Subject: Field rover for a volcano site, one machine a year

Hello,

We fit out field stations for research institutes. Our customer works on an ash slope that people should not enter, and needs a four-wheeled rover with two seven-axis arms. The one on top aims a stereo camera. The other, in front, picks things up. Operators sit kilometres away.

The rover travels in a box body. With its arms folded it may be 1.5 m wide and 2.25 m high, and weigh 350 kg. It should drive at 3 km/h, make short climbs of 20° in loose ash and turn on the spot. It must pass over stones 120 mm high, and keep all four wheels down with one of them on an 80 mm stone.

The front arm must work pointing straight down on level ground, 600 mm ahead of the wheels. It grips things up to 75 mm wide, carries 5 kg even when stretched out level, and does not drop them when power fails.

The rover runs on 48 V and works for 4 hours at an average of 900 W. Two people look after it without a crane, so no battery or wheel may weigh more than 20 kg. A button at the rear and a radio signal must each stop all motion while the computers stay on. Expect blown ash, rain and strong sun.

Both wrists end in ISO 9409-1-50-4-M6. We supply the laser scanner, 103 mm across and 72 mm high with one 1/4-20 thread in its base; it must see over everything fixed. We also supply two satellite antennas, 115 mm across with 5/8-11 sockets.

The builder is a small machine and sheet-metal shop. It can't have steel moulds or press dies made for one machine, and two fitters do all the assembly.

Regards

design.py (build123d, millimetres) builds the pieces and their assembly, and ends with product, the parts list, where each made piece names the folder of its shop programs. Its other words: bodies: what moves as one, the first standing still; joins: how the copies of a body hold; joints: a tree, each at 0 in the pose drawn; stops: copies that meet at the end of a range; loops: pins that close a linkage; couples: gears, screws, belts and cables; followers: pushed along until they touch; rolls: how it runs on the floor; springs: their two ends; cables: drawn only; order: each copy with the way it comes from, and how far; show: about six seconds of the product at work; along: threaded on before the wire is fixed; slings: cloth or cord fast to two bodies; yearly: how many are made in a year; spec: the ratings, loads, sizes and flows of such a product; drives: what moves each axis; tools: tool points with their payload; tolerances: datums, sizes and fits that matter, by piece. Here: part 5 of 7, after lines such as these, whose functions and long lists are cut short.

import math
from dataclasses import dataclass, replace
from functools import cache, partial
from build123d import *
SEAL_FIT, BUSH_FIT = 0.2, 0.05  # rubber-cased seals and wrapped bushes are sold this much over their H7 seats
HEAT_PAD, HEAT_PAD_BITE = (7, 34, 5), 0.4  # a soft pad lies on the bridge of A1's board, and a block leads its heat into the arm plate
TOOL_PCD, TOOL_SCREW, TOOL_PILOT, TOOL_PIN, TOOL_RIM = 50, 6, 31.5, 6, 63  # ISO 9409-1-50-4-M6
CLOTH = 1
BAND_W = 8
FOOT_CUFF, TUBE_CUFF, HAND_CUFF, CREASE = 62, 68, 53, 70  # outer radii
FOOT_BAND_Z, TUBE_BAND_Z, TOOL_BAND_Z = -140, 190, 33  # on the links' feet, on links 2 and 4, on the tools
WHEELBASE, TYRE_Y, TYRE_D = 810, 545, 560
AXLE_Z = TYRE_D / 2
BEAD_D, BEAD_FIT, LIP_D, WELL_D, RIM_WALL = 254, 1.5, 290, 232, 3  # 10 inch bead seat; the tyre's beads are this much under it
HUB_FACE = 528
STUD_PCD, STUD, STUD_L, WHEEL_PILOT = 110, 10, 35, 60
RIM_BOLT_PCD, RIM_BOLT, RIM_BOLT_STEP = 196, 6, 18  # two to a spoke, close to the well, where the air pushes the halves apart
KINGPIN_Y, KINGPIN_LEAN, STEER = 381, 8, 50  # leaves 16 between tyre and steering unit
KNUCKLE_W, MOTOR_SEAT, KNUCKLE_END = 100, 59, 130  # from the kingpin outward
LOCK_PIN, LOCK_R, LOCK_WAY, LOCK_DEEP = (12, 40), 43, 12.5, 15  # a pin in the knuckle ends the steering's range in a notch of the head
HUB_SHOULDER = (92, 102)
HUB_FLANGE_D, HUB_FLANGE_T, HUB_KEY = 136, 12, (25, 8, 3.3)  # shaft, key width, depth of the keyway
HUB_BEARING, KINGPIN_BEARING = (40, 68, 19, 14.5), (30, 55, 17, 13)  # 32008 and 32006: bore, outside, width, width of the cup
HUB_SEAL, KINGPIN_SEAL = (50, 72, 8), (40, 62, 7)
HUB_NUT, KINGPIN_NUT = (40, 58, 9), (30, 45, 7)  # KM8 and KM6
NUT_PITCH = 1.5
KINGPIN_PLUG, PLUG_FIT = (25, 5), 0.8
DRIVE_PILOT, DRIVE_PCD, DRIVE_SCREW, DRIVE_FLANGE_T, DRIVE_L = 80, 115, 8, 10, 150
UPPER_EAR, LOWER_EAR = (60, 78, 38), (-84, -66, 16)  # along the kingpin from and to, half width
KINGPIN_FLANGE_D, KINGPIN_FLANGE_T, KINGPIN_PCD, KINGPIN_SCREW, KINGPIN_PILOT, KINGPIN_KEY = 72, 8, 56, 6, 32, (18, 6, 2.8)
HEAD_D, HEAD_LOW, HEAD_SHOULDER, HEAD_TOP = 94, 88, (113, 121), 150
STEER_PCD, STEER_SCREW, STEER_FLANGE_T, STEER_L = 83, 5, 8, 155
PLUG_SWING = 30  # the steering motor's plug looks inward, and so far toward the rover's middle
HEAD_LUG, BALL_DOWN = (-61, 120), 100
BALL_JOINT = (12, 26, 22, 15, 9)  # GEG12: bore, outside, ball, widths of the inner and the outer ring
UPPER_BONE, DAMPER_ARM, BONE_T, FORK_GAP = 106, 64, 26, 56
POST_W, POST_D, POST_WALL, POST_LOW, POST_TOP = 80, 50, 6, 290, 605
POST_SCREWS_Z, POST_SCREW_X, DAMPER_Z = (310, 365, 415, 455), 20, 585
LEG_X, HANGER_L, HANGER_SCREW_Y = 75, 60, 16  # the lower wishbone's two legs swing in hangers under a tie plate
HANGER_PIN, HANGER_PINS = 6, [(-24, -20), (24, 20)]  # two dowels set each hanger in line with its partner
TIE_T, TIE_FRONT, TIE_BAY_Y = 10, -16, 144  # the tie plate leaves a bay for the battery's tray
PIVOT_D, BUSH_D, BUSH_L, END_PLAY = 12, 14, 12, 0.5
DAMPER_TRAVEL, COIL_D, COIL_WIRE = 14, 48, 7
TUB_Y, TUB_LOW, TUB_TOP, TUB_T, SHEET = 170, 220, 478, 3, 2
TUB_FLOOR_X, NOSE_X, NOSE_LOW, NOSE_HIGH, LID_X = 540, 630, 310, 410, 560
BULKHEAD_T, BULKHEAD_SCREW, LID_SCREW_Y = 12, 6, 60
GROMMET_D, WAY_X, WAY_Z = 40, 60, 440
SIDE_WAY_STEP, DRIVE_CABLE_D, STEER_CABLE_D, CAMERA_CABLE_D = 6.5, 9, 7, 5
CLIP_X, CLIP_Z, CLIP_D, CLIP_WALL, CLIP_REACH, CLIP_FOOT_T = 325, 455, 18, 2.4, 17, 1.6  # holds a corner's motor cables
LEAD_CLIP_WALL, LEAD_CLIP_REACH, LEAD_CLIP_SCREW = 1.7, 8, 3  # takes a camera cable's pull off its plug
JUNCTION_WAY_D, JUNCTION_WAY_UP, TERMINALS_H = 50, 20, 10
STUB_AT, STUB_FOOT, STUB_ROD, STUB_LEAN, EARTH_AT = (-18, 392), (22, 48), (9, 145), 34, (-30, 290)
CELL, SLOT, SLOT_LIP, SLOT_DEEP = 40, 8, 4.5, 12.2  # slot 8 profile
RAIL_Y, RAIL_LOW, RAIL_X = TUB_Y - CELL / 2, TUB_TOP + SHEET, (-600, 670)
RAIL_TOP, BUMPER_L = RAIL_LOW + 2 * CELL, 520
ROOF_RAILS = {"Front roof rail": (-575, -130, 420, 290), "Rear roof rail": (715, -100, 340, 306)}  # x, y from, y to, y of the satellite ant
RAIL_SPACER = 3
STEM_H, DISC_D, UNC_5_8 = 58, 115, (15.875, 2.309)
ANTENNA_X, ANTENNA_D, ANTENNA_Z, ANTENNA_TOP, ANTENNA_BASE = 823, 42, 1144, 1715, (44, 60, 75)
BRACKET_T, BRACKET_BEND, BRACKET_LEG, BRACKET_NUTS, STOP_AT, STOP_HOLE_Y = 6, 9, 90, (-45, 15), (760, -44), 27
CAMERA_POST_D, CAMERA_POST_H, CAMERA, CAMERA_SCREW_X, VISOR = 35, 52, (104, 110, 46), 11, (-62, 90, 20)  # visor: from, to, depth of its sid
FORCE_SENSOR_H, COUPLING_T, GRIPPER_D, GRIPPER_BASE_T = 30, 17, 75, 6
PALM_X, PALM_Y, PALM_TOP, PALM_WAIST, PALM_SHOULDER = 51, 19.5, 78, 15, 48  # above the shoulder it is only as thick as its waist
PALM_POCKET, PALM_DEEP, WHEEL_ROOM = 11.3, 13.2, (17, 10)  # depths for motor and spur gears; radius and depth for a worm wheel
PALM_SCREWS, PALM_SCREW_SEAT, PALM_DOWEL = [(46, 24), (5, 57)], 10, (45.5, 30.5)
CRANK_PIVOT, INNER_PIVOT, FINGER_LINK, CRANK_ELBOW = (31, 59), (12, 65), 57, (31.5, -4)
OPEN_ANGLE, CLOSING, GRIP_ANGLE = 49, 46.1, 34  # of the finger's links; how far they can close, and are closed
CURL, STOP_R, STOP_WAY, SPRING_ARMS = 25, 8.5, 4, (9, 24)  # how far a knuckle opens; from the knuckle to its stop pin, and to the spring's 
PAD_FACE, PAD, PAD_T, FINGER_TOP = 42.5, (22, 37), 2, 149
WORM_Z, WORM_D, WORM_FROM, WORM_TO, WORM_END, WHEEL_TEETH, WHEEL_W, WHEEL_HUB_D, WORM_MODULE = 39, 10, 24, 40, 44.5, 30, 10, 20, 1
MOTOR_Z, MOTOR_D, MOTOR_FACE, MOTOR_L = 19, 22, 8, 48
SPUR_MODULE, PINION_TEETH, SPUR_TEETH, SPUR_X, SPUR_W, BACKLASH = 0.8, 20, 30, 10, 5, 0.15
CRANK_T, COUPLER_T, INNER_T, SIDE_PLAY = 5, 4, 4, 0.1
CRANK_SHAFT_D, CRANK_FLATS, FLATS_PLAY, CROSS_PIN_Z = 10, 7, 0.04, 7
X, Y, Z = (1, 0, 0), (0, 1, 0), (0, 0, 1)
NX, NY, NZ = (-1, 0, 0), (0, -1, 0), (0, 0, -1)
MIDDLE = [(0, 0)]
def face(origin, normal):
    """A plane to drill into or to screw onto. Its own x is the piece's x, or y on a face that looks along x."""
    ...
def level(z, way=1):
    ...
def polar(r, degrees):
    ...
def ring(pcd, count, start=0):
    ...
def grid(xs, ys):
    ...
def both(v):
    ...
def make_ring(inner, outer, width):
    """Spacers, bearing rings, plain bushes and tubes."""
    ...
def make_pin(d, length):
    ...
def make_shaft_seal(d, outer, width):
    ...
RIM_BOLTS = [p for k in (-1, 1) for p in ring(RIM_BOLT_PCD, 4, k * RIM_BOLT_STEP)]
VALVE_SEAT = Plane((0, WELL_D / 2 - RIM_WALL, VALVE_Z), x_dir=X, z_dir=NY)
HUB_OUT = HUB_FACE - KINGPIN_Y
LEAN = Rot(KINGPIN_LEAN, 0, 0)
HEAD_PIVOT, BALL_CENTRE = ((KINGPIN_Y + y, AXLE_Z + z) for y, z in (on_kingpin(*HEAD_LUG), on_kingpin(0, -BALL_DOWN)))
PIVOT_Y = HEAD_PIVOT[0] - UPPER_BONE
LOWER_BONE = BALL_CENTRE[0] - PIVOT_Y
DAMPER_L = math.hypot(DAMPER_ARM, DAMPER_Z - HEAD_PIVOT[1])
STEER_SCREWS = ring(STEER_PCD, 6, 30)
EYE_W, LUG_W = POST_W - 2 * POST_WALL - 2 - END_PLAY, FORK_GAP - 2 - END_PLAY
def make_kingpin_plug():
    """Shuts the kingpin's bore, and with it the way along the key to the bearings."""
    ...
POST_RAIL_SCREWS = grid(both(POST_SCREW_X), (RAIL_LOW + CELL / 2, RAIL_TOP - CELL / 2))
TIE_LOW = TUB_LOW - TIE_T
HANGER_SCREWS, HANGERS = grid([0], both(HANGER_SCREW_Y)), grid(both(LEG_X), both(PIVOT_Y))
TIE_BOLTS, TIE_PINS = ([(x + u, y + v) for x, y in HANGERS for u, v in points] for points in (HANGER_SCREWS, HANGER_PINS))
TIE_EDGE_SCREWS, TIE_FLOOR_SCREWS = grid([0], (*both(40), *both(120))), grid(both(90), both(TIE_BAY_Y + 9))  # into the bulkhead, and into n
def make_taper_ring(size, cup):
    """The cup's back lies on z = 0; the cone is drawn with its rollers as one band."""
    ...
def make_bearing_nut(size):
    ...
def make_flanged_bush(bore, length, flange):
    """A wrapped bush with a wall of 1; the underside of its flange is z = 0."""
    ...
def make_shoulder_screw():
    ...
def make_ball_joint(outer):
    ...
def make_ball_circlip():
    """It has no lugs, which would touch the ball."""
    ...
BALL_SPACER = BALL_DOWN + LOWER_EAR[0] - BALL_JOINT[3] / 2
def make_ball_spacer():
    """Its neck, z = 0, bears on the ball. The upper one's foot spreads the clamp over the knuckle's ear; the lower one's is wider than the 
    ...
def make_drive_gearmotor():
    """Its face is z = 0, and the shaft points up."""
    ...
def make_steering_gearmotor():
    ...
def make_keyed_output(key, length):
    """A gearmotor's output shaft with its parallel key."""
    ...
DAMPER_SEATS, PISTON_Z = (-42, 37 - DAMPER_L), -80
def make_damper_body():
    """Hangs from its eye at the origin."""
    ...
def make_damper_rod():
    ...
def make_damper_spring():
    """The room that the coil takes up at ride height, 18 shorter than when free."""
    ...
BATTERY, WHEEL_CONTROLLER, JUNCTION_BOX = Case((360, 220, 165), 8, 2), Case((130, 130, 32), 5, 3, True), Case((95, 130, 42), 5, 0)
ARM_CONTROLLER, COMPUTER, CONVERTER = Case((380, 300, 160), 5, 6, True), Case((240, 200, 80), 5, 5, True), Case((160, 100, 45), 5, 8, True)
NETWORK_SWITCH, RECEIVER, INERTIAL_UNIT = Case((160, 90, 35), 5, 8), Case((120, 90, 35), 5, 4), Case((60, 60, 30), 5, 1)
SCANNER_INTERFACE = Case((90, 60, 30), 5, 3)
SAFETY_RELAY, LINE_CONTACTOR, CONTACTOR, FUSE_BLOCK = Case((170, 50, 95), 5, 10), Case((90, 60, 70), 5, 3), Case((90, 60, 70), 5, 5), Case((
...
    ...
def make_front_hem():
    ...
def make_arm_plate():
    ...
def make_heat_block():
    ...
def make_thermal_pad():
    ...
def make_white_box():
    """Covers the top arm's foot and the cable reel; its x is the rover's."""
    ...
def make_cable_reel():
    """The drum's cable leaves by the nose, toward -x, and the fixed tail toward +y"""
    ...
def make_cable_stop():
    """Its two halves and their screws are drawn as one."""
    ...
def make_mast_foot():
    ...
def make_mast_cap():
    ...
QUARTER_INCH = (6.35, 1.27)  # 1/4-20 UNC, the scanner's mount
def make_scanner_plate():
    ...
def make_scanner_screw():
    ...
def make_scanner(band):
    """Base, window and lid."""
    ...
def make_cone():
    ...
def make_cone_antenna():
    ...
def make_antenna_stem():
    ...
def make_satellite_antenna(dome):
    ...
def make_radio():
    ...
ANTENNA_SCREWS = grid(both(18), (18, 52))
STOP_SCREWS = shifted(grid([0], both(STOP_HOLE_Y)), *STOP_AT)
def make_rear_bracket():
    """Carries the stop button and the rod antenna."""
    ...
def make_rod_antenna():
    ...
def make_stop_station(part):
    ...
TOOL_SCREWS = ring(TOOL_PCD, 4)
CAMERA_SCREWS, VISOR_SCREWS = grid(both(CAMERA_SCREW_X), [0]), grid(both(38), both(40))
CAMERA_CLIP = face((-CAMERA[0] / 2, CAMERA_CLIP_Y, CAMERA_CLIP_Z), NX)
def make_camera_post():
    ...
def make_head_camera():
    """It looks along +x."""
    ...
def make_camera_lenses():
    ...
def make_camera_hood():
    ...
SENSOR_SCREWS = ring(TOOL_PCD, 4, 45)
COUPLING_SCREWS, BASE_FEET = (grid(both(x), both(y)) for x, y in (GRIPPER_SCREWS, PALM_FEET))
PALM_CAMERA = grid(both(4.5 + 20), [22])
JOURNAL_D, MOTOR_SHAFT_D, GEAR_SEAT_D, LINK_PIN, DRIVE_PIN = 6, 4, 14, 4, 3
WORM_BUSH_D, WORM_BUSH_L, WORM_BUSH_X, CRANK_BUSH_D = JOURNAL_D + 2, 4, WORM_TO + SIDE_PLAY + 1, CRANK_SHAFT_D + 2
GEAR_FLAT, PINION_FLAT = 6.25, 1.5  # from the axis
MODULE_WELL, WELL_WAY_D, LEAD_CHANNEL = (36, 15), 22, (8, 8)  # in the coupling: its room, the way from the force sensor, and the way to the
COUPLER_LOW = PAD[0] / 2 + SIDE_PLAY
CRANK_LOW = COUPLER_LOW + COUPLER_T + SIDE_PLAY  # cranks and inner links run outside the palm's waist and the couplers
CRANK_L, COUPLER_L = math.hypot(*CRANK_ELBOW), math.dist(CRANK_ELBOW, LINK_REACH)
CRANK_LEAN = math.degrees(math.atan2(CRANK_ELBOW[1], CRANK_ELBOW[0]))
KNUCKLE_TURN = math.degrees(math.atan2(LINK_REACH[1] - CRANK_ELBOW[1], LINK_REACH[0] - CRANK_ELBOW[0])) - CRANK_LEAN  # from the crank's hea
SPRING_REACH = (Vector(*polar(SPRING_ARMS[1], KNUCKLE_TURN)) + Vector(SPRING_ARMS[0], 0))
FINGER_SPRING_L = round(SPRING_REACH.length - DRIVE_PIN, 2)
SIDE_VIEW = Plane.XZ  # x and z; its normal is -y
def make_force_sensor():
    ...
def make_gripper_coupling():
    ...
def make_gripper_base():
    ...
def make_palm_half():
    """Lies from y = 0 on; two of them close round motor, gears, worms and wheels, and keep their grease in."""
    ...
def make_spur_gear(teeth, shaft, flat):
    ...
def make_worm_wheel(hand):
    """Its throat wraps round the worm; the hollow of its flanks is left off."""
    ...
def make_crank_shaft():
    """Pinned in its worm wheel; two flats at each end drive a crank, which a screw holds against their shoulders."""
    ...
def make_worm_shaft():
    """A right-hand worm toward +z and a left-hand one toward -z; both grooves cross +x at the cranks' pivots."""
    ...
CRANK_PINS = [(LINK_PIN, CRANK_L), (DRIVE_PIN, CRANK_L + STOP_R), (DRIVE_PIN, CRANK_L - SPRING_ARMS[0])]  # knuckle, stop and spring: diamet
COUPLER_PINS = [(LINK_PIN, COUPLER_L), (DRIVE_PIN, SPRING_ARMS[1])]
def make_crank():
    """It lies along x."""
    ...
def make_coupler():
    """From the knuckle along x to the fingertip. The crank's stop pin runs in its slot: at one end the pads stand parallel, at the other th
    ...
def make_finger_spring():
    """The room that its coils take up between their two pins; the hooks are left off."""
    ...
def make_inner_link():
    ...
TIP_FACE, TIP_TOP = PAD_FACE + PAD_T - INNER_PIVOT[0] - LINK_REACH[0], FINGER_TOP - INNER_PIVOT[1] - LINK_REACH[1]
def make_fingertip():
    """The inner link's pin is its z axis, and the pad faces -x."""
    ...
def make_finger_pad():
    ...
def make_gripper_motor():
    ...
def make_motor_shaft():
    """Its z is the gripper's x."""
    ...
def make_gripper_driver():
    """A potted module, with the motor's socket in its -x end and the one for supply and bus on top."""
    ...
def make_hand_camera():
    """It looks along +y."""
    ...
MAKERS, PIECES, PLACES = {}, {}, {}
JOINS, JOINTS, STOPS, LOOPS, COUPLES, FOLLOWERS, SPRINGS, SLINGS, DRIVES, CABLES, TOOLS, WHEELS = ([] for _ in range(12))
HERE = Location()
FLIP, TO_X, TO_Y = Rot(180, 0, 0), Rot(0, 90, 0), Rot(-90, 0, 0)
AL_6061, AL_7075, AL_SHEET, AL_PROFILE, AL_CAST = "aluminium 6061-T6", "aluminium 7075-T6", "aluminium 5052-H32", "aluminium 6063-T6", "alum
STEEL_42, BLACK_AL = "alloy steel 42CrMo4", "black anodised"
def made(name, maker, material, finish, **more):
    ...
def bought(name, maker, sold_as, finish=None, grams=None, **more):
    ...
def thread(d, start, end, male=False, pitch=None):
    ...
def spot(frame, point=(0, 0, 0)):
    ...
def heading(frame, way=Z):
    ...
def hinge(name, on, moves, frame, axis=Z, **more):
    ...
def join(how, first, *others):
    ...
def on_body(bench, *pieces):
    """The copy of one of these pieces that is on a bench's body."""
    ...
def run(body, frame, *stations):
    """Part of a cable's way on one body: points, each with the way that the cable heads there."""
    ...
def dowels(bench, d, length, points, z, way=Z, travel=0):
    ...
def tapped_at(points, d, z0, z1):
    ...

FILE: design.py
for where, size, number, seal, nut, masses in (("Hub", HUB_BEARING, 32008, HUB_SEAL, HUB_NUT, (89, 181, 26, 85)), ("Kingpin", KINGPIN_BEARING, 32006, KINGPIN_SEAL, KINGPIN_NUT, (56, 114, 18, 43))):
    for part, grams in zip(("cup", "cone"), masses):
        bought(f"{where} bearing {part}", partial(make_taper_ring, size, part == "cup"), f"taper roller bearing {number}, {size[0]} x {size[1]} x {size[2]}", "ground steel", grams, material="bearing steel 100Cr6")
    bought(f"{where} seal", partial(make_shaft_seal, *seal), "rotary shaft seal {} x {} x {}, type AS, nbr".format(*seal), "black rubber", masses[2], material="rubber NBR")
    bought(f"{where} nut", partial(make_bearing_nut, nut), f"self-locking bearing nut M{nut[0]} x {NUT_PITCH}", "steel", masses[3], threads=[thread(nut[0], (0, 0, 0), (0, 0, nut[2]), pitch=NUT_PITCH)])
DRIVE_UNIT = "brushless planetary gear motor 48 V 600 W, 40 to 1, 150 N m peak, 35 rpm, with encoder and spring-applied brake 5 N m, IP65"
STEERING_UNIT = "brushless planetary gear motor 48 V 150 W, 100 to 1, 150 N m peak, with absolute encoder and spring-applied brake 1.5 N m, IP65"
DAMPER_UNIT = f"coil-over shock absorber, {round(DAMPER_L)} between eyes, {2 * DAMPER_TRAVEL} stroke, with end stops and a spring of 50 N/mm on a threaded collar"
bought("Drive gearmotor", make_drive_gearmotor, DRIVE_UNIT, "black paint", 5200)
bought("Drive shaft", partial(make_keyed_output, HUB_KEY, 50), DRIVE_UNIT, "ground steel", 400)
bought("Steering gearmotor", make_steering_gearmotor, STEERING_UNIT, "black paint", 2950)
bought("Steering shaft", partial(make_keyed_output, KINGPIN_KEY, 44), STEERING_UNIT, "ground steel", 250)
bought("Damper body", make_damper_body, DAMPER_UNIT, "black paint", 420)
bought("Damper rod", make_damper_rod, DAMPER_UNIT, "chrome", 260)
bought("Damper spring", make_damper_spring, DAMPER_UNIT, "black paint", 360)
bought("Kingpin plug", make_kingpin_plug, "sealing cap {} x {}, nbr".format(*KINGPIN_PLUG), "black rubber", 3, material="rubber NBR")
COMPOSITE = "mild steel strip with sintered bronze and PTFE lining"
bought("Pivot bush", partial(make_flanged_bush, PIVOT_D, BUSH_L, 20), "flanged composite bush 12 x 14 x 12, flange 20", "tin-plated steel", 4.88, material=COMPOSITE)
bought("Lock pin", partial(make_pin, *LOCK_PIN), "hardened dowel pin 12 m6 x 40, steel, ISO 8734", "ground steel", 35.5, material="hardened steel, 60 HRC")
bought("Pivot screw", make_shoulder_screw, f"shoulder screw 12 x {POST_W}, M10, ISO 7379, 12.9", "zinc steel", 93, material="alloy steel 12.9", threads=[thread(10, (0, 0, -3), (0, 0, -16), True)])
bought("Ball joint ring", partial(make_ball_joint, True), "spherical plain bearing GEG12, 12 x 26 x 15, sealed", "steel", 17)
bought("Ball joint ball", partial(make_ball_joint, False), "spherical plain bearing GEG12, 12 x 26 x 15, sealed", "chrome", 19)
bought("Ball joint circlip", make_ball_circlip, "bore circlip without lugs, SB 26 x 1.2, groove 27 x 1.3", "blackened spring steel", 1.2, material="spring steel", flexible=True)
made("Ball joint spacer", make_ball_spacer, STEEL_42, "zinc steel")


def bushes(bench, eye, y, z, width):
    for way in (-1, 1):
        join("press", eye, bench.put("Pivot bush", Pos(way * width / 2, y, z) * Rot(0, way * 90, 0), (way, 0, 0), BUSH_L + 2))


def pivot(bench, y, z):
    bench.put("Pivot screw", Pos(-POST_W / 2, y, z) * TO_X, X, POST_W + 18)
    bench.nuts(10, face((-POST_W / 2, y, z), NX), MIDDLE)


def build_wheel(bench, name):
    """Two spun halves are bolted together through the tyre. The bench's z = 0 is the hub's face."""
    w = bench.aside(name)
    inner = w.put("Inner rim half", Pos(0, 0, RIM_WALL) * FLIP)
    tyre = w.put("Tyre", Pos(0, 0, TYRE_Y - HUB_FACE), Z, 240)
    outer = w.put("Outer rim half", Pos(0, 0, RIM_WALL), Z, 140)
    join("press", tyre, inner, outer)  # the tube's air holds the beads on their seats
    w.screws("Cap", RIM_BOLT, 16, level(2 * RIM_WALL), RIM_BOLTS, 150, lock_nut=True)
    w.nuts(RIM_BOLT, level(0, -1), RIM_BOLTS, 110)
    join("press", outer, w.put("Tyre valve", Pos(0, 0, RIM_WALL) * VALVE_SEAT.location, NY, 10))  # part of the tube, which pushes it into its hole from inside
    bench.take(w, Z, 160)
    bench.nuts(STUD, bench.washers(STUD, level(2 * RIM_WALL), ring(STUD_PCD, 4), 130), ring(STUD_PCD, 4), 130)
    return tyre


def build_corner(post, name):
    """Hangs one steered and driven wheel on its post. y points outward."""
    upper, lower, head, knuckle, wheel, damper, rod = (f"{name} {part}" for part in ("upper wishbone", "lower wishbone", "steering head", "knuckle", "wheel", "damper", "damper rod"))
    k = post.aside(name + " upright", Pos(0, KINGPIN_Y, AXLE_Z), knuckle)
    axle, pin = k.at(TO_Y), k.at(LEAN)
    plug_inward = Rot(0, 0, 270 + PLUG_SWING * (-1 if name in ("front left", "rear right") else 1))
    carrier = k.put("Knuckle")
    join("press", carrier, axle.put("Hub bearing cup", Pos(0, 0, HUB_SHOULDER[0]) * FLIP, NZ, 140), axle.put("Hub bearing cup", Pos(0, 0, HUB_SHOULDER[1]), Z, 30))
    cones = [axle.put("Hub bearing cone", Pos(0, 0, HUB_SHOULDER[1]), Z, 30, wheel)]
    join("press", carrier, axle.put("Hub seal", Pos(0, 0, KNUCKLE_END) * FLIP, Z, 10))
    spindle = axle.at(Pos(0, 0, HUB_OUT), wheel)
    hub = spindle.put("Wheel hub", HERE, Z, 70)
    cones.append(axle.put("Hub bearing cone", Pos(0, 0, HUB_SHOULDER[0]) * FLIP, NZ, 140, wheel))
    join("press", hub, *cones)
    axle.put("Hub nut", Pos(0, 0, HUB_SHOULDER[0] - HUB_BEARING[2]) * FLIP, NZ, 120, wheel)
    join("glue", hub, *spindle.many("Wheel stud", [Pos(*p, -HUB_FLANGE_T) for p in ring(STUD_PCD, 4)], Z, 14))  # screwed in with strong thread lock
    join("press", hub, spindle.put("Wheel cap", Pos(0, 0, 8), Z, 16))
    drive = axle.unit([("Drive gearmotor", knuckle), ("Drive shaft", wheel)], Pos(0, 0, MOTOR_SEAT), NZ, 150)
    axle.screws("Cap", DRIVE_SCREW, 25, level(MOTOR_SEAT - DRIVE_FLANGE_T, -1), ring(DRIVE_PCD, 4, 45))
    join("press", carrier, lock := pin.put("Lock pin", Pos(0, LOCK_R, UPPER_EAR[0] + 1), Z, 20))
    plugged = pin.aside(name + " kingpin", plug_inward)
    kingpin = plugged.put("Kingpin")
    join("press", kingpin, plugged.put("Kingpin plug", Pos(0, 0, UPPER_EAR[1] - 5), NZ, 8))
    pin.take(plugged, Z, 10)
    pin.screws("Countersunk", KINGPIN_SCREW, 20, level(UPPER_EAR[1] + KINGPIN_FLANGE_T), ring(KINGPIN_PCD, 6), 85)

    h = pin.aside(name + " head", body=head)
    shell = h.put("Steering head")
    join("press", shell, h.put("Kingpin bearing cup", Pos(0, 0, HEAD_SHOULDER[0]) * FLIP, NZ, 28), h.put("Kingpin bearing cup", Pos(0, 0, HEAD_SHOULDER[1]), Z, 32))
    cones = [h.put("Kingpin bearing cone", Pos(0, 0, HEAD_SHOULDER[0]) * FLIP, NZ, 28, knuckle)]
    join("press", shell, h.put("Kingpin seal", Pos(0, 0, HEAD_LOW), NZ, 10))
    bushes(h, shell, *HEAD_LUG, LUG_W)
    pin.take(h, Z, 65)
    cones.append(pin.put("Kingpin bearing cone", Pos(0, 0, HEAD_SHOULDER[1]), Z, 32))
    join("press", kingpin, *cones)
    pin.put("Kingpin nut", Pos(0, 0, HEAD_SHOULDER[1] + KINGPIN_BEARING[2]), Z, 15)
    steering = pin.unit([("Steering gearmotor", head), ("Steering shaft", knuckle)], Pos(0, 0, HEAD_TOP) * plug_inward * FLIP, Z, 48)
    pin.at(body=head).screws("Cap", STEER_SCREW, 16, level(HEAD_TOP + STEER_FLANGE_T), STEER_SCREWS, STEER_L + 10)

    top, low = post.aside(upper, Pos(0, PIVOT_Y, HEAD_PIVOT[1]), upper), post.aside(lower, Pos(0, PIVOT_Y, BALL_CENTRE[1]), lower)
    bushes(top, top.put("Upper wishbone"), 0, 0, EYE_W)
    bone = low.put("Lower wishbone", Rot(0, 180, 0))
    for x in both(LEG_X):
        bushes(low.at(Pos(x, 0, 0)), bone, 0, 0, EYE_W)
    ball = [low.copy("Ball joint ring", Pos(0, LOWER_BONE, 0)), low.copy("Ball joint ball", Pos(0, LOWER_BONE, 0) * LEAN, knuckle)]
    join("press", bone, low.step(ball, NZ, 18)[0])
    join("snap", bone, low.put("Ball joint circlip", Pos(0, LOWER_BONE, -BALL_JOINT[4] / 2) * FLIP, NZ, 8))
    post.take(low, NZ, 40)
    for a in (0, 180):
        pivot(post.at(Pos(0, PIVOT_Y, 0) * Rot(0, 0, a) * Pos(LEG_X, 0, 0)), 0, BALL_CENTRE[1])
    post.take(top, Y, 40)
    pivot(post, PIVOT_Y, HEAD_PIVOT[1])
    hang = Pos(0, PIVOT_Y, DAMPER_Z) * Rot(math.degrees(math.asin(DAMPER_ARM / DAMPER_L)), 0, 0)
    d = post.at(hang, damper)
    spring = d.copy("Damper spring", Pos(0, 0, DAMPER_SEATS[1]))
    post.step([d.copy("Damper body"), d.copy("Damper rod", body=rod), spring], Y, 100)
    pivot(post, PIVOT_Y, DAMPER_Z)
    pivot(post.at(body=upper), PIVOT_Y + DAMPER_ARM, HEAD_PIVOT[1])
    post.take(k, Y, 70)
    pivot(post.at(body=upper), *HEAD_PIVOT)
    under = post.at(Pos(0, KINGPIN_Y, AXLE_Z) * LEAN * Pos(0, 0, -BALL_DOWN), knuckle)
    under.put("Ball joint spacer", Pos(0, 0, BALL_JOINT[3] / 2), Y, 80)
    under.put("Ball joint spacer", FLIP * Pos(0, 0, BALL_JOINT[3] / 2), NZ, 10)
    under.screws("Cap", BALL_JOINT[0], 50, level(-BALL_JOINT[3] / 2 - BALL_SPACER, -1), MIDDLE)

    hinge(upper, "chassis", upper, top.frame, X)
    hinge(lower, "chassis", lower, low.frame, X)
    hinge(head, upper, head, top.frame * Pos(0, UPPER_BONE, 0), X)
    hinge(damper, "chassis", damper, d.frame, X)
    JOINTS.append({"name": name + " suspension", "type": "slide", "on": damper, "moves": rod, "at": spot(d.frame, (0, 0, PISTON_Z)), "axis": heading(d.frame), "range": list(both(DAMPER_TRAVEL))})
    hinge(name + " steering", head, knuckle, pin.frame * Pos(0, 0, HEAD_LUG[1]), range=list(both(STEER)))
    JOINTS.append({"name": wheel, "type": "hinge", "on": knuckle, "moves": wheel, "at": spot(axle.frame, (0, 0, HUB_SHOULDER[1])), "axis": list(NY)})
    LOOPS.append({"between": [rod, upper], "at": spot(top.frame, (0, DAMPER_ARM, 0)), "axis": list(X)})
    LOOPS.append({"between": [lower, knuckle], "type": "ball", "at": spot(low.frame, (0, LOWER_BONE, 0)), "axis": heading(pin.frame)})
    SPRINGS.append({"copy": spring, "from": [damper, spot(d.frame, (0, 0, DAMPER_SEATS[0]))], "to": [rod, spot(d.frame, (0, 0, DAMPER_SEATS[1]))]})
    STOPS.extend({"joint": name + " steering", "at": at, "between": [lock, shell]} for at in both(STEER))
    # A locked wheel pulls with 714 N, 125 from the kingpin: 89 N m against the steering brake's 150.
    DRIVES.append({"joint": name + " steering", "by": steering, "rated": 75, "peak": 150, "speed": 30, "brake": True})
    DRIVES.append({"joint": wheel, "by": drive, "rated": 75, "peak": 150, "speed": 210, "brake": True})
    return post.at(Pos(0, HUB_FACE, AXLE_Z) * TO_Y, wheel)


# ================================================================ tools, put together
WHITE = "white paint"
made("Camera post", make_camera_post, AL_6061, "aluminium")
made("Camera hood", make_camera_hood, AL_SHEET, WHITE)
made("Post band", partial(make_ring, CAMERA_POST_D, 2 * (HAND_CUFF - CLOTH), BAND_W), "foam", "dark grey foam")
made("Coupling band", partial(make_ring, GRIPPER_D, 2 * (HAND_CUFF - CLOTH), BAND_W), "foam", "dark grey foam")
made("Gripper coupling", make_gripper_coupling, AL_6061, BLACK_AL)
made("Gripper base", make_gripper_base, AL_6061, BLACK_AL)
made("Palm half", make_palm_half, AL_7075, BLACK_AL)
made("Worm shaft", make_worm_shaft, "case-hardening steel 16MnCr5", "blackened steel")
made("Crank shaft", make_crank_shaft, STEEL_42, "blackened steel")
made("Gripper gear", partial(make_spur_gear, SPUR_TEETH, GEAR_SEAT_D, GEAR_FLAT), "brass C360", "brass")
made("Gripper pinion", partial(make_spur_gear, PINION_TEETH, MOTOR_SHAFT_D, PINION_FLAT), "stainless steel 303", "stainless steel")
made("Finger crank", make_crank, AL_7075, BLACK_AL)
made("Finger coupler", make_coupler, AL_7075, BLACK_AL)
made("Finger spring", make_finger_spring, "stainless steel 304", "stainless steel")
made("Finger link", make_inner_link, AL_7075, BLACK_AL)
made("Fingertip", make_fingertip, AL_7075, BLACK_AL)
made("Finger pad", make_finger_pad, "rubber NBR", "black rubber")


OPEN_GRIP, SHUT_GRIP = WHEEL_TEETH * GRIP_ANGLE, WHEEL_TEETH * (GRIP_ANGLE - CLOSING)  # turns of the worm shaft, in degrees
WORM_PHASE = 180 - WHEEL_TEETH * (GRIP_ANGLE + CRANK_LEAN + 90)
PINION_PHASE = (180 - SPUR_TEETH * WORM_PHASE) / PINION_TEETH
GRIPPER_UNIT, CAMERA_UNIT = "flat brushless motor 22 mm with planetary gear, 48 V 40 W, 25 mN m/A, 29 to 1, 1.6 N m peak, with hall sensors", "stereo camera 12 V 6 W, Ethernet, IP65"
bought("Gripper motor", make_gripper_motor, GRIPPER_UNIT, "blackened steel", 100)
bought("Gripper motor shaft", make_motor_shaft, GRIPPER_UNIT, "ground steel", 2)
bought("Worm bush", partial(make_flanged_bush, JOURNAL_D, WORM_BUSH_L, 12), "flanged composite bush 6 x 8 x 4, flange 12", "tin-plated steel", 1.13, material=COMPOSITE)
bought("Crank bush", partial(make_ring, CRANK_SHAFT_D, CRANK_BUSH_D + BUSH_FIT, PALM_WAIST - WHEEL_ROOM[1]), "wrapped composite bush 10 x 12 x 5", "tin-plated steel", 1.35, material=COMPOSITE)
bought("Crank washer", partial(make_ring, 4.3, 12, 1), "large or penny washer ISO7093 M4, 12 x 1, zinc steel", "zinc steel", 0.77, material="mild steel")

for half, hand in (("Right", 1), ("Left", -1)):
    bought(f"{half} worm wheel", partial(make_worm_wheel, hand), f"throated worm wheel, module {WORM_MODULE}, {WHEEL_TEETH} teeth, {half.lower()} hand, {WHEEL_W} wide, bronze CuAl10Fe5Ni5, bore {CRANK_SHAFT_D} with a pin hole", "bronze", 63, material="bronze CuAl10Fe5Ni5")
bought("Head camera", make_head_camera, CAMERA_UNIT, WHITE, 520,
       threads=[*tapped_at(VISOR_SCREWS, 4, CAMERA[2], CAMERA[2] - 8), thread(LEAD_CLIP_SCREW, spot(CAMERA_CLIP.location), spot(CAMERA_CLIP.location, (0, 0, -6)))])
bought("Lead clip", partial(make_cable_clip, CAMERA_CABLE_D, LEAD_CLIP_WALL, LEAD_CLIP_REACH, LEAD_CLIP_SCREW), f"cable clamp {CAMERA_CABLE_D} mm, one piece, 8 wide, UV-stable nylon, M3", "black plastic", 0.5)
bought("Camera lenses", make_camera_lenses, CAMERA_UNIT, "black plastic", 60)
bought("Hand camera", make_hand_camera, "camera 12 V 2 W, Ethernet, IP65", "black plastic", 45)
bought("Gripper driver", make_gripper_driver, "potted brushless motor driver module 26 x 20, 48 V 5 A, with a 4 A fuse, CAN, IP67", "black plastic", 10)
bought("Force sensor", make_force_sensor, "six-axis force and torque sensor 75 x 30, 12 to 60 V, CAN, with feed-through, ISO 9409-1-50-4-M6", "dark grey paint", 300, threads=tapped_at(SENSOR_SCREWS, TOOL_SCREW, FORCE_SENSOR_H, FORCE_SENSOR_H - 10))


def dowel(bench, d, length, at, way=Z, travel=0):
    bought(f"Dowel {d}x{length}", partial(make_pin, d, length), f"ISO2338 {d}x{length}")
    return bench.put(f"Dowel {d}x{length}", Pos(*at), way, travel)


def flange_dowel(flange):
    join("press", on_body(flange, "Tool flange"), dowel(flange, TOOL_PIN, 12, (*polar(TOOL_PCD / 2, 45), -7), Z, 9))


def lead_clip(bench):
    """Returns a camera cable's way through it."""
    bench.put("Lead clip", HERE, Z, 3)
    bench.screws("Button", LEAD_CLIP_SCREW, 6, level(CLIP_FOOT_T), MIDDLE, lock="nylon patch")
    return run(bench.body, bench.frame, *(((x, LEAD_CLIP_REACH, CAMERA_CABLE_D / 2 + LEAD_CLIP_WALL), NX) for x in (6, -6)))


def build_camera_head(flange):
    flange_dowel(flange)
    post = flange.put("Camera post", HERE, Z, 8)
    flange.screws("Countersunk", TOOL_SCREW, 16, level(8), TOOL_SCREWS)
    join("glue", post, flange.wind("Post band", Pos(0, 0, TOOL_BAND_Z)))
    head = flange.at(Pos(0, 0, CAMERA_POST_H) * Rot(0, 0, 180))
    head.unit([("Head camera", None), ("Camera lenses", None)], HERE, Z, 5)
    head.screws("Cap", 5, 20, level(10), CAMERA_SCREWS, 62)
    head.put("Camera hood", Pos(0, 0, CAMERA[2]), Z, 25)
    head.screws("Button", 4, 8, level(CAMERA[2] + SHEET), VISOR_SCREWS)
    return head, lead_clip(head.at(CAMERA_CLIP.location))


def pinned(bench, plate, pins, length):
    """A link's first plate and the pins that are pressed into it."""
    copy = bench.put(*plate)
    pins = [dowel(bench, d, length, (x, 0, -length / 2), Z, length) for d, x in pins]
    join("press", copy, *pins)
    return pins


def finger_plane(bench, hand, body):
    return bench.at(Rot(0, 0, 90 - 90 * hand) * SIDE_VIEW.location, body)


def build_worm_wheel(works, side, hand):
    c = finger_plane(works, hand, side + " finger crank").aside(side + " wheel and shaft", Pos(*CRANK_PIVOT) * Rot(0, 0, GRIP_ANGLE + CRANK_LEAN))
    shaft = c.put("Crank shaft")
    wheel = c.put(f"{side.capitalize()} worm wheel", HERE, Z, 32)
    bought("Wheel pin", partial(make_pin, DRIVE_PIN, WHEEL_HUB_D), "hardened dowel pin 3 m6 x 20, steel, ISO 8734", "ground steel", 1.11, material="hardened steel, 60 HRC")
    join("press", shaft, c.put("Wheel pin", Pos(-WHEEL_HUB_D / 2, 0, CROSS_PIN_Z) * TO_X, X, WHEEL_HUB_D + 2))
    works.take(c, Z, 6)
    return wheel


def build_finger(palm, side, hand):
    """A five-bar linkage. A spring holds the knuckle on its stop, so that the pads close parallel; when the inner link meets the work, the knuckle opens and the tip curls round it."""
    crank, coupler, link, tip = (f"{side} finger {part}" for part in ("crank", "coupler", "link", "tip"))
    f = finger_plane(palm, hand, crank)
    at_crank = Pos(*CRANK_PIVOT) * Rot(0, 0, GRIP_ANGLE + CRANK_LEAN)
    at_knuckle = at_crank * Pos(CRANK_L, 0, 0) * Rot(0, 0, KNUCKLE_TURN)
    at_link, at_tip = Pos(*INNER_PIVOT) * Rot(0, 0, OPEN_ANGLE + GRIP_ANGLE), Pos(*INNER_PIVOT) * Pos(*polar(FINGER_LINK, OPEN_ANGLE + GRIP_ANGLE))
    chain = f.aside(side + " finger")
    c, t, k = chain.at(at_crank), chain.at(at_tip, tip), chain.at(at_knuckle, coupler)
    crank_pins = pinned(c, ("Finger crank", Pos(0, 0, -CRANK_LOW - CRANK_T)), CRANK_PINS, 40)
    half = k.aside(side + " coupler")
    coupler_pins = pinned(half, ("Finger coupler", Pos(0, 0, -COUPLER_LOW - COUPLER_T)), COUPLER_PINS, 30)
    chain.take(half, Z, 38)
    finger = t.put("Fingertip", HERE, Z, 30)
    join("glue", finger, t.put("Finger pad", Plane((TIP_FACE, TIP_TOP, 0), x_dir=Z, z_dir=NX).location, NX, 3))
    hooks = c.at(Pos(CRANK_PINS[2][1], 0, 0) * Plane((0, 0, 0), x_dir=Z, z_dir=SPRING_REACH).location * Pos(0, 0, DRIVE_PIN / 2))
    spring = hooks.put("Finger spring", HERE, X, 25)
    join("press", plate := k.put("Finger coupler", Pos(0, 0, COUPLER_LOW), Z, 10), *coupler_pins)
    f.take(chain, NZ, 42)
    c, i = f.at(at_crank), f.at(at_link, link)
    join("press", c.put("Finger crank", Pos(0, 0, CRANK_LOW), Z, 7), *crank_pins)
    for way in (-1, 1):
        c.put("Crank washer", level(way * (CRANK_LOW + CRANK_T), way).location, (0, 0, way), 3)
        c.screws("Button", 4, 8, level(way * (CRANK_LOW + CRANK_T + 1), way), MIDDLE)
    inner = i.aside(side + " inner link")
    link_pins = pinned(inner, ("Finger link", Pos(0, 0, -CRANK_LOW - INNER_T)), [(LINK_PIN, 0), (LINK_PIN, FINGER_LINK)], 40)
    i.take(inner, NZ, 40)
    join("press", i.put("Finger link", Pos(0, 0, CRANK_LOW), Z, 7), *link_pins)
    hinge(side + " finger", palm.body, crank, c.frame, range=[-GRIP_ANGLE, CLOSING - GRIP_ANGLE])
    hinge(side + " finger knuckle", crank, coupler, k.frame, range=[-CURL, 0])
    hinge(link, palm.body, link, i.frame)
    hinge(tip, link, tip, t.frame)
    LOOPS.append({"between": [coupler, tip], "at": spot(k.frame, (COUPLER_L, 0, 0)), "axis": heading(k.frame)})
    STOPS.extend({"joint": side + " finger knuckle", "at": at, "between": [plate, crank_pins[1]]} for at in (-CURL, 0))
    FOLLOWERS.append({"joint": side + " finger knuckle", "between": [plate, crank_pins[1]], "toward": 1})
    SPRINGS.append({"copy": spring, "from": [crank, spot(hooks.frame)], "to": [coupler, spot(hooks.frame, (0, 0, FINGER_SPRING_L))]})
    return finger


def build_gripper(flange):
    flange_dowel(flange)
    flange.put("Force sensor", HERE, Z, 8)
    flange.screws("Cap", TOOL_SCREW, 16, level(7), TOOL_SCREWS, 42)
    coupling = flange.put("Gripper coupling", Pos(0, 0, FORCE_SENSOR_H), Z, 8)
    flange.screws("Countersunk", TOOL_SCREW, 25, level(FORCE_SENSOR_H + COUPLING_T), SENSOR_SCREWS)
    join("glue", coupling, flange.wind("Coupling band", Pos(0, 0, TOOL_BAND_Z)))
    seat = flange.at(Pos(0, 0, FORCE_SENSOR_H + COUPLING_T))
    g, works = seat.aside("gripper"), seat.aside("gripper works")
    shells = [g.aside(f"palm {k + 1}", Rot(0, 0, 180 * k)) for k in range(2)]
    palms = [shell.put("Palm half") for shell in shells]
    for shell, half in zip(shells, palms):
        join("press", half, *shell.many("Crank bush", [Pos(x, WHEEL_ROOM[1], CRANK_PIVOT[1]) * TO_Y for x in both(CRANK_PIVOT[0])], Y, 8))
        join("press", half, dowel(shell.at(Pos(PALM_DOWEL[0], 0, PALM_DOWEL[1]) * TO_Y), DRIVE_PIN, 10, (0, 0, -4), NZ, 8))
    g.take(shells[0])
    worm, motor = works.at(Pos(0, 0, WORM_Z) * TO_X, "worm shaft"), works.at(Pos(0, 0, MOTOR_Z) * TO_X)
    in_mesh = worm.at(Rot(0, 0, WORM_PHASE))
    shaft = in_mesh.put("Worm shaft")
    gear = in_mesh.put("Gripper gear", Pos(0, 0, SPUR_X), Z, 38)
    for way in (1, -1):  # the palm's screws draw its two halves shut on the bushes
        worm.put("Worm bush", Rot(90 + 90 * way, 0, 0) * Pos(0, 0, -WORM_BUSH_X), (0, 0, way), 7, works.body)
    right, left = build_worm_wheel(works, "right", 1), build_worm_wheel(works, "left", -1)
    m = motor.aside("gripper drive", Rot(0, 0, PINION_PHASE))
    drive = m.step([m.copy("Gripper motor", Pos(0, 0, MOTOR_FACE)), m.copy("Gripper motor shaft", HERE, "gripper rotor")])
    pinion = m.put("Gripper pinion", Pos(0, 0, SPUR_X), Z, 7, "gripper rotor")
    works.take(m, NZ, 6)
    g.take(works, NY, 42)
    g.take(shells[1], NY, 24)
    for half in (g, g.at(Rot(0, 0, 180))):
        half.screws("Cap", 3, 16, face((0, PALM_SCREW_SEAT, 0), Y), flipped(PALM_SCREWS), 28)
    tip, _ = build_finger(g, "right", 1), build_finger(g, "left", -1)
    base = g.put("Gripper base", HERE, NZ, 3)
    g.screws("Countersunk", 4, 12, level(0, -1), BASE_FEET)
    join("glue", base, g.put("Gripper driver", FLIP, NZ, 3))  # the base is its heat sink
    seat.take(g, Z, MODULE_WELL[1])
    seat.screws("Cap", 4, 16, level(GRIPPER_BASE_T), COUPLING_SCREWS)
    eye = seat.at(Plane((0, PALM_Y, PALM_CAMERA[0][1]), x_dir=NX, z_dir=Y).location)
    eye.put("Hand camera", HERE, Z, 3)
    eye.screws("Cap", 3, 20, level(16), [(x, 0) for x, _ in PALM_CAMERA], 26)
    join("glue", shaft, gear)  # the flats drive; retaining compound keeps both gears on
    join("glue", drive[1], pinion)
    join("glue", palms[0], drive[0])
    hinge("gripper", seat.body, "worm shaft", worm.frame, range=[SHUT_GRIP, OPEN_GRIP])
    hinge("gripper rotor", seat.body, "gripper rotor", motor.frame)
    for side, wheel in (("right", right), ("left", left)):
        COUPLES.append({"follows": side + " finger", "drive": "gripper", "ratio": -1 / WHEEL_TEETH, "between": [wheel, shaft]})
    COUPLES.append({"follows": "gripper rotor", "drive": "gripper", "ratio": -SPUR_TEETH / PINION_TEETH, "between": [pinion, gear]})
    # Through 43.5 to 1 at 76 per cent, the rated torque takes 0.73 A and 31 W at the motor, and the peak 2.7 A, at which the driver is limited. The pads close at 150 mm/s with 16,300 of the motor's 18,300 rpm.
    # Through greased worms and bushes of 38 per cent, the peak gives each pad 220 N. If one finger takes it all, its wheel bears 1,670 N: 100 MPa of root shear against the bronze's 128. The worms hold without power.
    DRIVES.append({"joint": "gripper", "by": drive, "rated": 0.6, "peak": 2.2, "speed": 2250})
    TOOLS.append({"on": tip, "at": spot(seat.frame, (10, 0, FINGER_TOP - 6)), "payload_kg": 5})
    return seat, eye, lead_clip(seat.at(face((PALM_CAMERA[0][0], -PALM_Y, PALM_CAMERA[0][1]), NY).location))


# ================================================================ chassis and body, put together
BLACK, DARK, LIGHT = "black paint", "#3d3f45 paint", "#c4c7cb paint"
made("Tub", make_tub, AL_SHEET, BLACK)
made("Nose", make_nose, AL_SHEET, BLACK)
made("Vent filter", make_vent_filter, "foam", "black foam")
made("Bulkhead", make_bulkhead, AL_SHEET, "aluminium")
made("Tub lid", make_tub_lid, AL_SHEET, BLACK)
made("Lid hatch", make_lid_hatch, AL_SHEET, BLACK)
made("Battery tray", make_battery_tray, AL_SHEET, BLACK)
for title, maker in (("Chassis rail", make_chassis_rail), ("Bumper", make_bumper), ("Body post", make_body_post), ("Cross member", make_cross_member), ("Side rail", make_side_rail), ("Upright", make_upright),
                     ("Roof spine", make_roof_spine), ("Mast", make_mast), ("Hem angle", make_hem_angle), *((title, partial(make_roof_rail, title)) for title in ROOF_RAILS)):
    made(title, maker, AL_PROFILE, "anodised aluminium")
made("Floor", make_floor, AL_SHEET, "aluminium")
made("Front wall", make_front_wall, AL_SHEET, DARK)
made("Arm panel", make_arm_panel, AL_SHEET, DARK)
made("Rear wall", make_rear_wall, AL_SHEET, "#4c505a paint")
for title in REAR_COVERS:
    made(title, partial(make_rear_cover, title), AL_SHEET, LIGHT if "panel" in title else DARK)
for cover, title in GASKETS.items():
    made(title, partial(make_gasket, cover), "foam", "black foam")
made("Hood", make_hood, AL_SHEET, BLACK)
made("Cover saddle", make_cover_saddle, "fabric", "#85898d fabric")
made("Saddle seam", make_saddle_seam, "fabric", "#85898d fabric")
made("Front hem", make_front_hem, "fabric", "#85898d fabric")
for half, side in (("Left", -1), ("Right", 1)):
    made(f"{half} cover side", partial(make_cover_side, side), "fabric", "#cfcdcb fabric")
    made(f"{half} side hem", partial(make_side_hem, side), "fabric", "#cfcdcb fabric")
made("Arm plate", make_arm_plate, AL_6061, "aluminium")
made("White box", make_white_box, "PETG", "white plastic")
made("Mast foot", make_mast_foot, AL_SHEET, "aluminium")
made("Mast cap", make_mast_cap, "PA12", "black plastic")
made("Scanner plate", make_scanner_plate, AL_6061, BLACK_AL)
made("Cone", make_cone, "PA12", "dark grey plastic")
made("Antenna stem", make_antenna_stem, AL_6061, BLACK_AL, threads=[thread(UNC_5_8[0], (0, 0, STEM_H + 16), (0, 0, STEM_H + 4), True, UNC_5_8[1])])
made("Rear bracket", make_rear_bracket, AL_SHEET, "aluminium")
made("Heat block", make_heat_block, AL_6061, "aluminium")
bought("Thermal pad", make_thermal_pad, "soft silicone thermal gap pad {} x {} x {}, 6 W/m K, insulating, self-adhesive on one side".format(*HEAT_PAD), "grey rubber", 3.8, material="silicone")

JUNCTION_UNIT = "power distribution box 48 V 63 A, four fused ways of 20 A, with CAN and enable lines, IP65"
for title, case, sold_as, finish, grams in (
        ("Battery", BATTERY, "lithium battery pack 48 V 50 Ah, 360 x 220 x 165, with 50 A fuse, protection board and thermistors, IP65", "#23324a plastic", 18100),
        ("Wheel controller", WHEEL_CONTROLLER, "two-channel brushless motor controller 48 V 2 x 30 A, CAN, two brake outputs, safe torque off input, IP65", BLACK_AL, 800),
        ("Arm controller", ARM_CONTROLLER, "real-time arm controller 48 V 500 W with brake chopper, output limited to 10 A, safe torque off input", "light grey paint", 7000),
        ("Computer", COMPUTER, "fanless industrial computer 12 V 45 W", BLACK_AL, 3000),
        ("Converter 24 V", CONVERTER, "DC-DC converter 48 V to 24 V 8 A, fused outputs", "aluminium", 700),
        ("Converter 12 V", CONVERTER, "DC-DC converter 48 V to 12 V 16 A, fused outputs", "aluminium", 700),
        ("Network switch", NETWORK_SWITCH, "Ethernet switch, 8 ports, 12 V with power over Ethernet", "dark grey paint", 450),
        ("Satellite receiver", RECEIVER, "two-antenna satellite receiver 12 V 3 W", "blue paint", 350),
        ("Scanner interface", SCANNER_INTERFACE, "interface box of the laser scanner, 12 V with a 3 A fuse, Ethernet", "black plastic", 120),
        ("Inertial unit", INERTIAL_UNIT, "inertial measurement unit 5 V, USB", "orange paint", 90),
        ("Safety relay", SAFETY_RELAY, "two-channel safety relay 24 V with radio stop receiver, monitored reset and five safe outputs", "yellow plastic", 450),
        ("Line contactor", LINE_CONTACTOR, "DC contactor 48 V 150 A, 24 V coil, with mirror contact", "black plastic", 430),
        ("Contactor", CONTACTOR, "DC contactor 48 V 150 A, 24 V coil, with mirror contact, precharge and three fused outputs", "black plastic", 450),
        ("Fuse block", FUSE_BLOCK, "fuse block 58 V, main fuse 100 A, two branch fuses and a charging fuse of 15 A", "black plastic", 300)):
    bought(title, partial(make_case, case), sold_as, finish, grams, threads=tapped_at(case.feet, case.screw, 0, 12))
bought("Slot nut", make_slot_nut, "T-slot nut for profile, slot 8, M8, drop-in with ball, steel", "zinc steel", 12.6, material="mild steel", threads=[thread(8, (0, 0, 1.2), (0, 0, -6.4))])
bought("Junction box", make_junction_box, JUNCTION_UNIT, "#565b66 plastic", 560, threads=tapped_at(JUNCTION_BOX.feet, JUNCTION_BOX.screw, 0, 12))
bought("Junction terminals", make_junction_terminals, JUNCTION_UNIT, "black plastic", 40)
bought("Junction gland", make_junction_gland, JUNCTION_UNIT, "nickel", 30)
bought("Stub antenna", make_stub_antenna, "radio receiver for a hand control, 2.4 GHz, CAN, with a stub antenna 9 x 145, IP67", "#e4e4e0 plastic", 40, threads=tapped_at(MIDDLE, 5, 0, 12))
bought("Clinch nut", make_clinch_nut, "CLINCH M6")
bought("Cable clip", make_cable_clip, f"cable clamp {CLIP_D} mm, one piece, 12 wide, UV-stable nylon, M5", "black plastic", 3)
bought("Cable reel", make_cable_reel, "spring cable reel 130 x 50 with slip ring, pays out 1.5 m of 5 mm Ethernet cable, pulls with 4 N, IP65", "black plastic", 650, threads=tapped_at(REEL_SCREWS, 5, 0, 12))
bought("Cable stop", make_cable_stop, f"split rubber stop for a {CAMERA_CABLE_D} mm reel cable, 24 x 16", "white rubber", 7, material="rubber EPDM")
bought("End cap", partial(make_end_cap, 2), "end cap for 40 x 80 profile", "black plastic", 12, material="PA6")
bought("Rail cap", partial(make_end_cap, 1), "end cap for 40 x 40 profile", "black plastic", 6, material="PA6")
bought("Mast tie", make_mast_tie, "cable tie 3.6 x 300, nylon, 180 N", "black plastic", 1.4, material="PA6", flexible=True)
bought("Eye bolt", make_eye_bolt, "eye bolt DIN580 M8, 140 kg, stainless A2", "stainless steel", 50, material="stainless steel 304", threads=[thread(8, (0, 0, 0), (0, 0, -13), True)])
bought("Tail lamp", make_tail_lamp, "LED tail lamp 24 V 2 W, smoked lens", "black plastic", 60, threads=tapped_at(LAMP_SCREWS, 8, 0, 12))
for title, (wall, ways) in GROMMETS.items():
    bought(title, partial(make_grommet, wall, ways), f"split sealing grommet, IP54, for a {GROMMET_D} hole in {wall} sheet, pierced for cables of " + " / ".join(f"{d:g}" for _, d in ways),
           "black rubber", 12, material="rubber EPDM")
bought("Fan", make_fan, "filter fan 120 x 25, 24 V 4 W", "black plastic", 160)
bought("Rail spacer", partial(make_ring, 8.4, 20, RAIL_SPACER), "spacer sleeve 20 x 8.4 x 3, aluminium", "aluminium", 2.1, material=AL_6061)
PANEL_THREAD = [thread(22, (0, 0, 0), (0, 0, -14), True, 1)]
for title, finish in {"Green push button": "#139c72 plastic", "Red push button": "#c0281e plastic", "Black push button": "black plastic", "Amber lamp": "#e08a12 plastic", "Green lamp": "#1fc47f plastic"}.items():
    bought(title, partial(make_control, title.split()[-1]), f"{title.lower()} 22 mm, 24 V, IP65", finish, 22, threads=PANEL_THREAD)
bought("Charging socket", partial(make_control, "socket"), "panel socket 22 mm with screw cap, two poles, 58 V 20 A, IP67", "black plastic", 25, threads=PANEL_THREAD)
bought("Isolator", make_isolator, "battery isolator switch 48 V 100 A, body 58 x 58 x 55, M8 studs, 22 mm neck", "black plastic", 240, threads=[thread(22, (0, 0, 0), (0, 0, 12), True, 1)])
bought("Isolator handle", make_isolator_handle, "rotary handle 48 x 54 for a 22 mm neck, IP65", "#96242e plastic", 35, threads=[thread(22, (0, 0, 0), (0, 0, 12), pitch=1)])
bought("Panel nut", partial(make_ring, 22, 28, 3.5), "ring nut M22x1, knurled, 28 x 3.5", "black plastic", 2, threads=[thread(22, (0, 0, 0), (0, 0, 3.5), pitch=1)])
bought("Display", partial(make_display, False), "display with keypad 24 V 2 W, CAN, with four inputs and four outputs", "light grey plastic", 120, threads=tapped_at(DISPLAY_SCREWS, 4, 0, 7))
bought("Display face", partial(make_display, True), "display with keypad 24 V 2 W, CAN, with four inputs and four outputs", "#5f7d84 plastic", 15)
bought("Door pull", make_door_pull, "recessed pull handle 106 x 42", "black plastic", 35, threads=tapped_at(LATCH_SCREWS, 4, 0, 7))
SCANNER_UNIT, STOP_UNIT, DISC_UNIT = "laser scanner, 16 channels, 360 degrees, 12 V 8 W", "emergency stop button in a box, 2 NC, twist release", "satellite antenna 115, 5/8-11 mount"
bought("Scanner base", partial(make_scanner, 0), SCANNER_UNIT, "aluminium", 330, threads=[thread(QUARTER_INCH[0], (0, 0, 0), (0, 0, 9), pitch=QUARTER_INCH[1])])
bought("Scanner window", partial(make_scanner, 1), SCANNER_UNIT, "#1c4f8f plastic", 380)
bought("Scanner lid", partial(make_scanner, 2), SCANNER_UNIT, "aluminium", 120)
bought("Scanner screw", make_scanner_screw, "countersunk socket screw 1/4-20 x 1/2", "stainless steel", 4, threads=[thread(QUARTER_INCH[0], (0, 0, -3.6), (0, 0, -12.7), True, QUARTER_INCH[1])])
bought("Cone antenna", make_cone_antenna, "stub antenna 50 x 40 for the radio stop", "white plastic", 70, threads=tapped_at(MIDDLE, 8, 0, 14))
bought("Satellite antenna base", partial(make_satellite_antenna, False), DISC_UNIT, "black plastic", 190, threads=[thread(UNC_5_8[0], (0, 0, 0), (0, 0, 18), pitch=UNC_5_8[1])])
bought("Satellite antenna dome", partial(make_satellite_antenna, True), DISC_UNIT, "white plastic", 60)
bought("Radio", make_radio, "outdoor radio 5 GHz, power over Ethernet, two N sockets", "white plastic", 420, threads=tapped_at(grid([0], RADIO_SCREWS), 8, 0, 14))
bought("Rod antenna", make_rod_antenna, "omnidirectional antenna 5 GHz in a glass-fibre tube, two N sockets", "#c9cacc plastic", 700,
       threads=[thread(5, (-ANTENNA_BASE[0] / 2, y, z), (12 - ANTENNA_BASE[0] / 2, y, z)) for y, z in ANTENNA_SCREWS])
bought("Stop box", partial(make_stop_station, "base"), STOP_UNIT, "black plastic", 70, threads=tapped_at(shifted(STOP_SCREWS, -STOP_AT[0], -STOP_AT[1]), 4, 0, 8))
bought("Stop box lid", partial(make_stop_station, "lid"), STOP_UNIT, "#f0b810 plastic", 70)
bought("Emergency stop button", partial(make_stop_station, "button"), STOP_UNIT, "#c0281e plastic", 40)


def rail_with_nuts(bench, piece, place, along, length, grooves, way, travel):
    """A profile whose slot nuts are slid in beforehand. A groove is the way that it looks and its nuts' places on the face."""
    rail = bench.aside(f"{piece} {len(PLACES.get(piece, ())) + 1} with nuts")
    copy = rail.put(piece, place)
    rail.many("Slot nut", [Plane(p, x_dir=along, z_dir=out).location * Pos(0, 0, -SLOT_LIP) for out, points in grooves for p in points], along, length + 20)
    bench.take(rail, way, travel)
    return copy


def grommet(bench, sheet, piece, plane):
    join("snap", sheet, bench.put(piece, plane.location, tuple(plane.z_dir), GROMMETS[piece][0] + 5))


def cap_ends(bench, rail, piece, ends):
    for point, way in ends:
        join("press", rail, bench.put(piece, Plane(point, x_dir=Z, z_dir=way).location, way, 11))

def build_chassis(shop):
    """The tub is a drained wet bay: all that lies in it is sealed in its own case."""
    tub = shop.put("Tub")
    join("press", tub, *shop.many("Clinch nut", [Pos(*p, TUB_LOW + TUB_T) for p in FLOOR_NUTS], Z, 260))
    ends = [shop.at(Rot(0, 0, a)) for a in (0, 180)]
    for end in ends:
        join("weld", tub, nose := end.put("Nose", HERE, X, 130))
        join("glue", nose, *end.many("Vent filter", [face((NOSE_X - TUB_T, y, NOSE_LOW + 43), NX).location for y in both(116)], NX, 10))
    for k, end in enumerate(ends):
        wall = end.aside(f"bulkhead {k + 1}", face((WHEELBASE / 2, 0, 0), X).location)
        wall.put("Bulkhead")
        for y in both(CONTROLLER_AT[0]):
            wall.put("Wheel controller", place := Pos(y, CONTROLLER_AT[1], BULKHEAD_T / 2) * Rot(0, 0, 180), Z, 3)
            UNITS.setdefault("Wheel controller", []).append((wall.frame * place, WHEEL_CONTROLLER))
        wall.screws("Cap", WHEEL_CONTROLLER.screw, 20, level(-BULKHEAD_T / 2, -1), flipped(CONTROLLER_FEET))
        end.take(wall, Z, 260)
        tie = end.aside(f"tie plate {k + 1}", Pos(WHEELBASE / 2, 0, TIE_LOW))
        join("press", tie.put("Tie plate"), *dowels(tie, HANGER_PIN, TIE_T + POST_WALL, TIE_PINS, -POST_WALL, NZ))
        tie.many("Hanger", [Pos(*at) for at in HANGERS], NZ, POST_WALL + 2)
        tie.screws("Button", 8, 30, level(-POST_WALL, -1), TIE_BOLTS, 80, lock_nut=True)
        tie.nuts(8, level(TIE_T), TIE_BOLTS)
        end.take(tie, NZ, 20)
        shop.at(tie.frame).screws("Cap", BULKHEAD_SCREW, 25, level(0, -1), TIE_EDGE_SCREWS)
        shop.at(tie.frame).screws("Cap", BULKHEAD_SCREW, 20, level(0, -1), TIE_FLOOR_SCREWS)
    corners = {f"{end} {side}": shop.at(Pos(x, 0, 0) * Rot(0, 0, a)) for end, x in zip(("front", "rear"), AXLES_X) for side, a in (("left", 180), ("right", 0))}
    for corner in corners.values():
        corner.put("Suspension post", Pos(0, TUB_Y, 0), Y, 5)
        corner.screws("Cap", BULKHEAD_SCREW, 25, face((0, TUB_Y + POST_WALL, 0), Y), flipped(grid([0], POST_SCREWS_Z)))
    box = TUB_LEFT.location * Pos(*JUNCTION_AT)
    shop.step([shop.copy("Junction box", box), shop.copy("Junction terminals", box * Pos(0, JUNCTION_WAY_UP) * FLIP), shop.copy("Junction gland", box * GLAND_SEAT.location)], NY, TERMINALS_H + 3)
    shop.put("Stub antenna", TUB_LEFT.location * Pos(*STUB_AT), NY, 3)
    inside = face((0, -TUB_ROOM, 0), Y)
    shop.screws("Button", JUNCTION_BOX.screw, 12, inside, flipped([*shifted(JUNCTION_BOX.feet, *JUNCTION_AT), STUB_AT]))
    shop.screws("Button", 5, 12, TUB_LEFT, [EARTH_AT], lock_nut=True)  # the earth lead's ring lug under it isn't drawn
    shop.nuts(5, inside, flipped([EARTH_AT]))
    for way in (-1, 1):
        grommet(shop, tub, "Side grommet", Plane((WAY_X, way * TUB_Y, WAY_Z), x_dir=(-way, 0, 0), z_dir=(0, way, 0)))
        wall, clips = shop.at(Plane((0, way * TUB_Y, CLIP_Z - CLIP_REACH), x_dir=(-way, 0, 0), z_dir=(0, way, 0)).location), grid(both(CLIP_X), [0])
        wall.many("Cable clip", [Pos(*p) for p in clips], Z, 3)
        wall.screws("Button", 5, 12, level(CLIP_FOOT_T), clips, lock_nut=True)
        wall.nuts(5, level(-TUB_T, -1), clips)
    for k, x in enumerate(both(BATTERY_X)):
        tray = shop.aside(f"battery {k + 1}", Pos(x, 0, TUB_LOW) * Rot(0, 0, 180))
        tray.put("Battery tray")
        tray.put("Battery", HERE, Z, 3)
        tray.screws("Button", BATTERY.screw, 12, level(-TUB_T, -1), BATTERY.feet)
        UNITS.setdefault("Battery", []).append((tray.frame, BATTERY))
        shop.take(tray, NZ, 180)
        shop.at(tray.frame).screws("Button", 6, 10, level(-TUB_T, -1), TRAY_SCREWS)
    top = shop.aside("tub lid", Pos(0, 0, TUB_TOP))
    lid = top.put("Tub lid")
    join("press", lid, *top.many("Clinch nut", [Pos(way * x, y) * FLIP for way in (-1, 1) for x, y in HATCH_SCREWS], NZ, 3))
    grommet(top, lid, "Lid grommet", Plane((FLOOR_WAY_X, 0, SHEET)))
    shop.take(top, Z, 135)
    for end in ends:
        end.put("Lid hatch", Pos(0, 0, RAIL_LOW), Z, 130)
        end.screws("Button", BULKHEAD_SCREW, 12, level(RAIL_LOW + SHEET), LID_SCREWS)
        end.screws("Button", 6, 10, level(RAIL_LOW + SHEET), HATCH_SCREWS)
    for way in (-1, 1):
        y = way * RAIL_Y
        grooves = [((0, way, 0), [(axle + x, way * TUB_Y, z) for axle in AXLES_X for x, z in POST_RAIL_SCREWS]), (Z, [(x, y, RAIL_TOP) for x, v in STAND_SCREWS if v == y])]
        rail_with_nuts(shop, "Chassis rail", Pos(0, y, RAIL_LOW + CELL), X, RAIL_X[1] - RAIL_X[0], grooves, Z, 130)
    for corner in corners.values():
        corner.screws("Button", 8, 16, face((0, TUB_Y + POST_WALL, 0), Y), flipped(POST_RAIL_SCREWS))
    b = shop.aside("bumper", Pos(RAIL_X[1] + CELL / 2, 0, RAIL_LOW + CELL))
    cap_ends(b, b.put("Bumper"), "End cap", [((0, way * BUMPER_L / 2, 0), (0, way, 0)) for way in (-1, 1)])
    b.put("Tail lamp", face((CELL / 2, 0, 0), X).location, X, 3)
    b.screws("Countersunk", 8, 50, face((-CELL / 2, 0, 0), NX), LAMP_SCREWS)
    shop.take(b, X, 5)
    shop.at(b.frame).core_screws(50, face((CELL / 2, 0, 0), X), BUMPER_SCREWS)
    return corners


def fit_out(c, title):
    """A rear cover and what it carries."""
    front, back = level(SHEET), level(0, -1)
    c.put(title)
    if title == "Rear door":
        c.put("Door pull", Pos(*LATCH_AT, SHEET), Z, 3)
        c.screws("Button", 4, 8, back, flipped(shifted(LATCH_SCREWS, *LATCH_AT)))
    elif title == "Blank panel":
        c.screws("Button", 4, 10, front, SPARE_HOLES, lock_nut=True)
        c.nuts(4, back, flipped(SPARE_HOLES))
    else:
        c.unit([("Display", None), ("Display face", None)], Pos(0, DISPLAY_Z, SHEET), Z, 3)
        c.screws("Button", 4, 8, back, flipped(shifted(DISPLAY_SCREWS, 0, DISPLAY_Z)))
        c.put("Isolator", Pos(*ISOLATOR_AT), NZ, 14)
        c.put("Isolator handle", Pos(*ISOLATOR_AT, SHEET), Z, 12)
        for control, u, v in [*CONTROLS, ("Charging socket", *CHARGING_AT)]:
            c.put(control, Pos(u, v, SHEET), Z, CONTROL_DEEP + 3)
            c.put("Panel nut", Pos(u, v, 0) * FLIP, NZ, CONTROL_DEEP + 3)
    return c
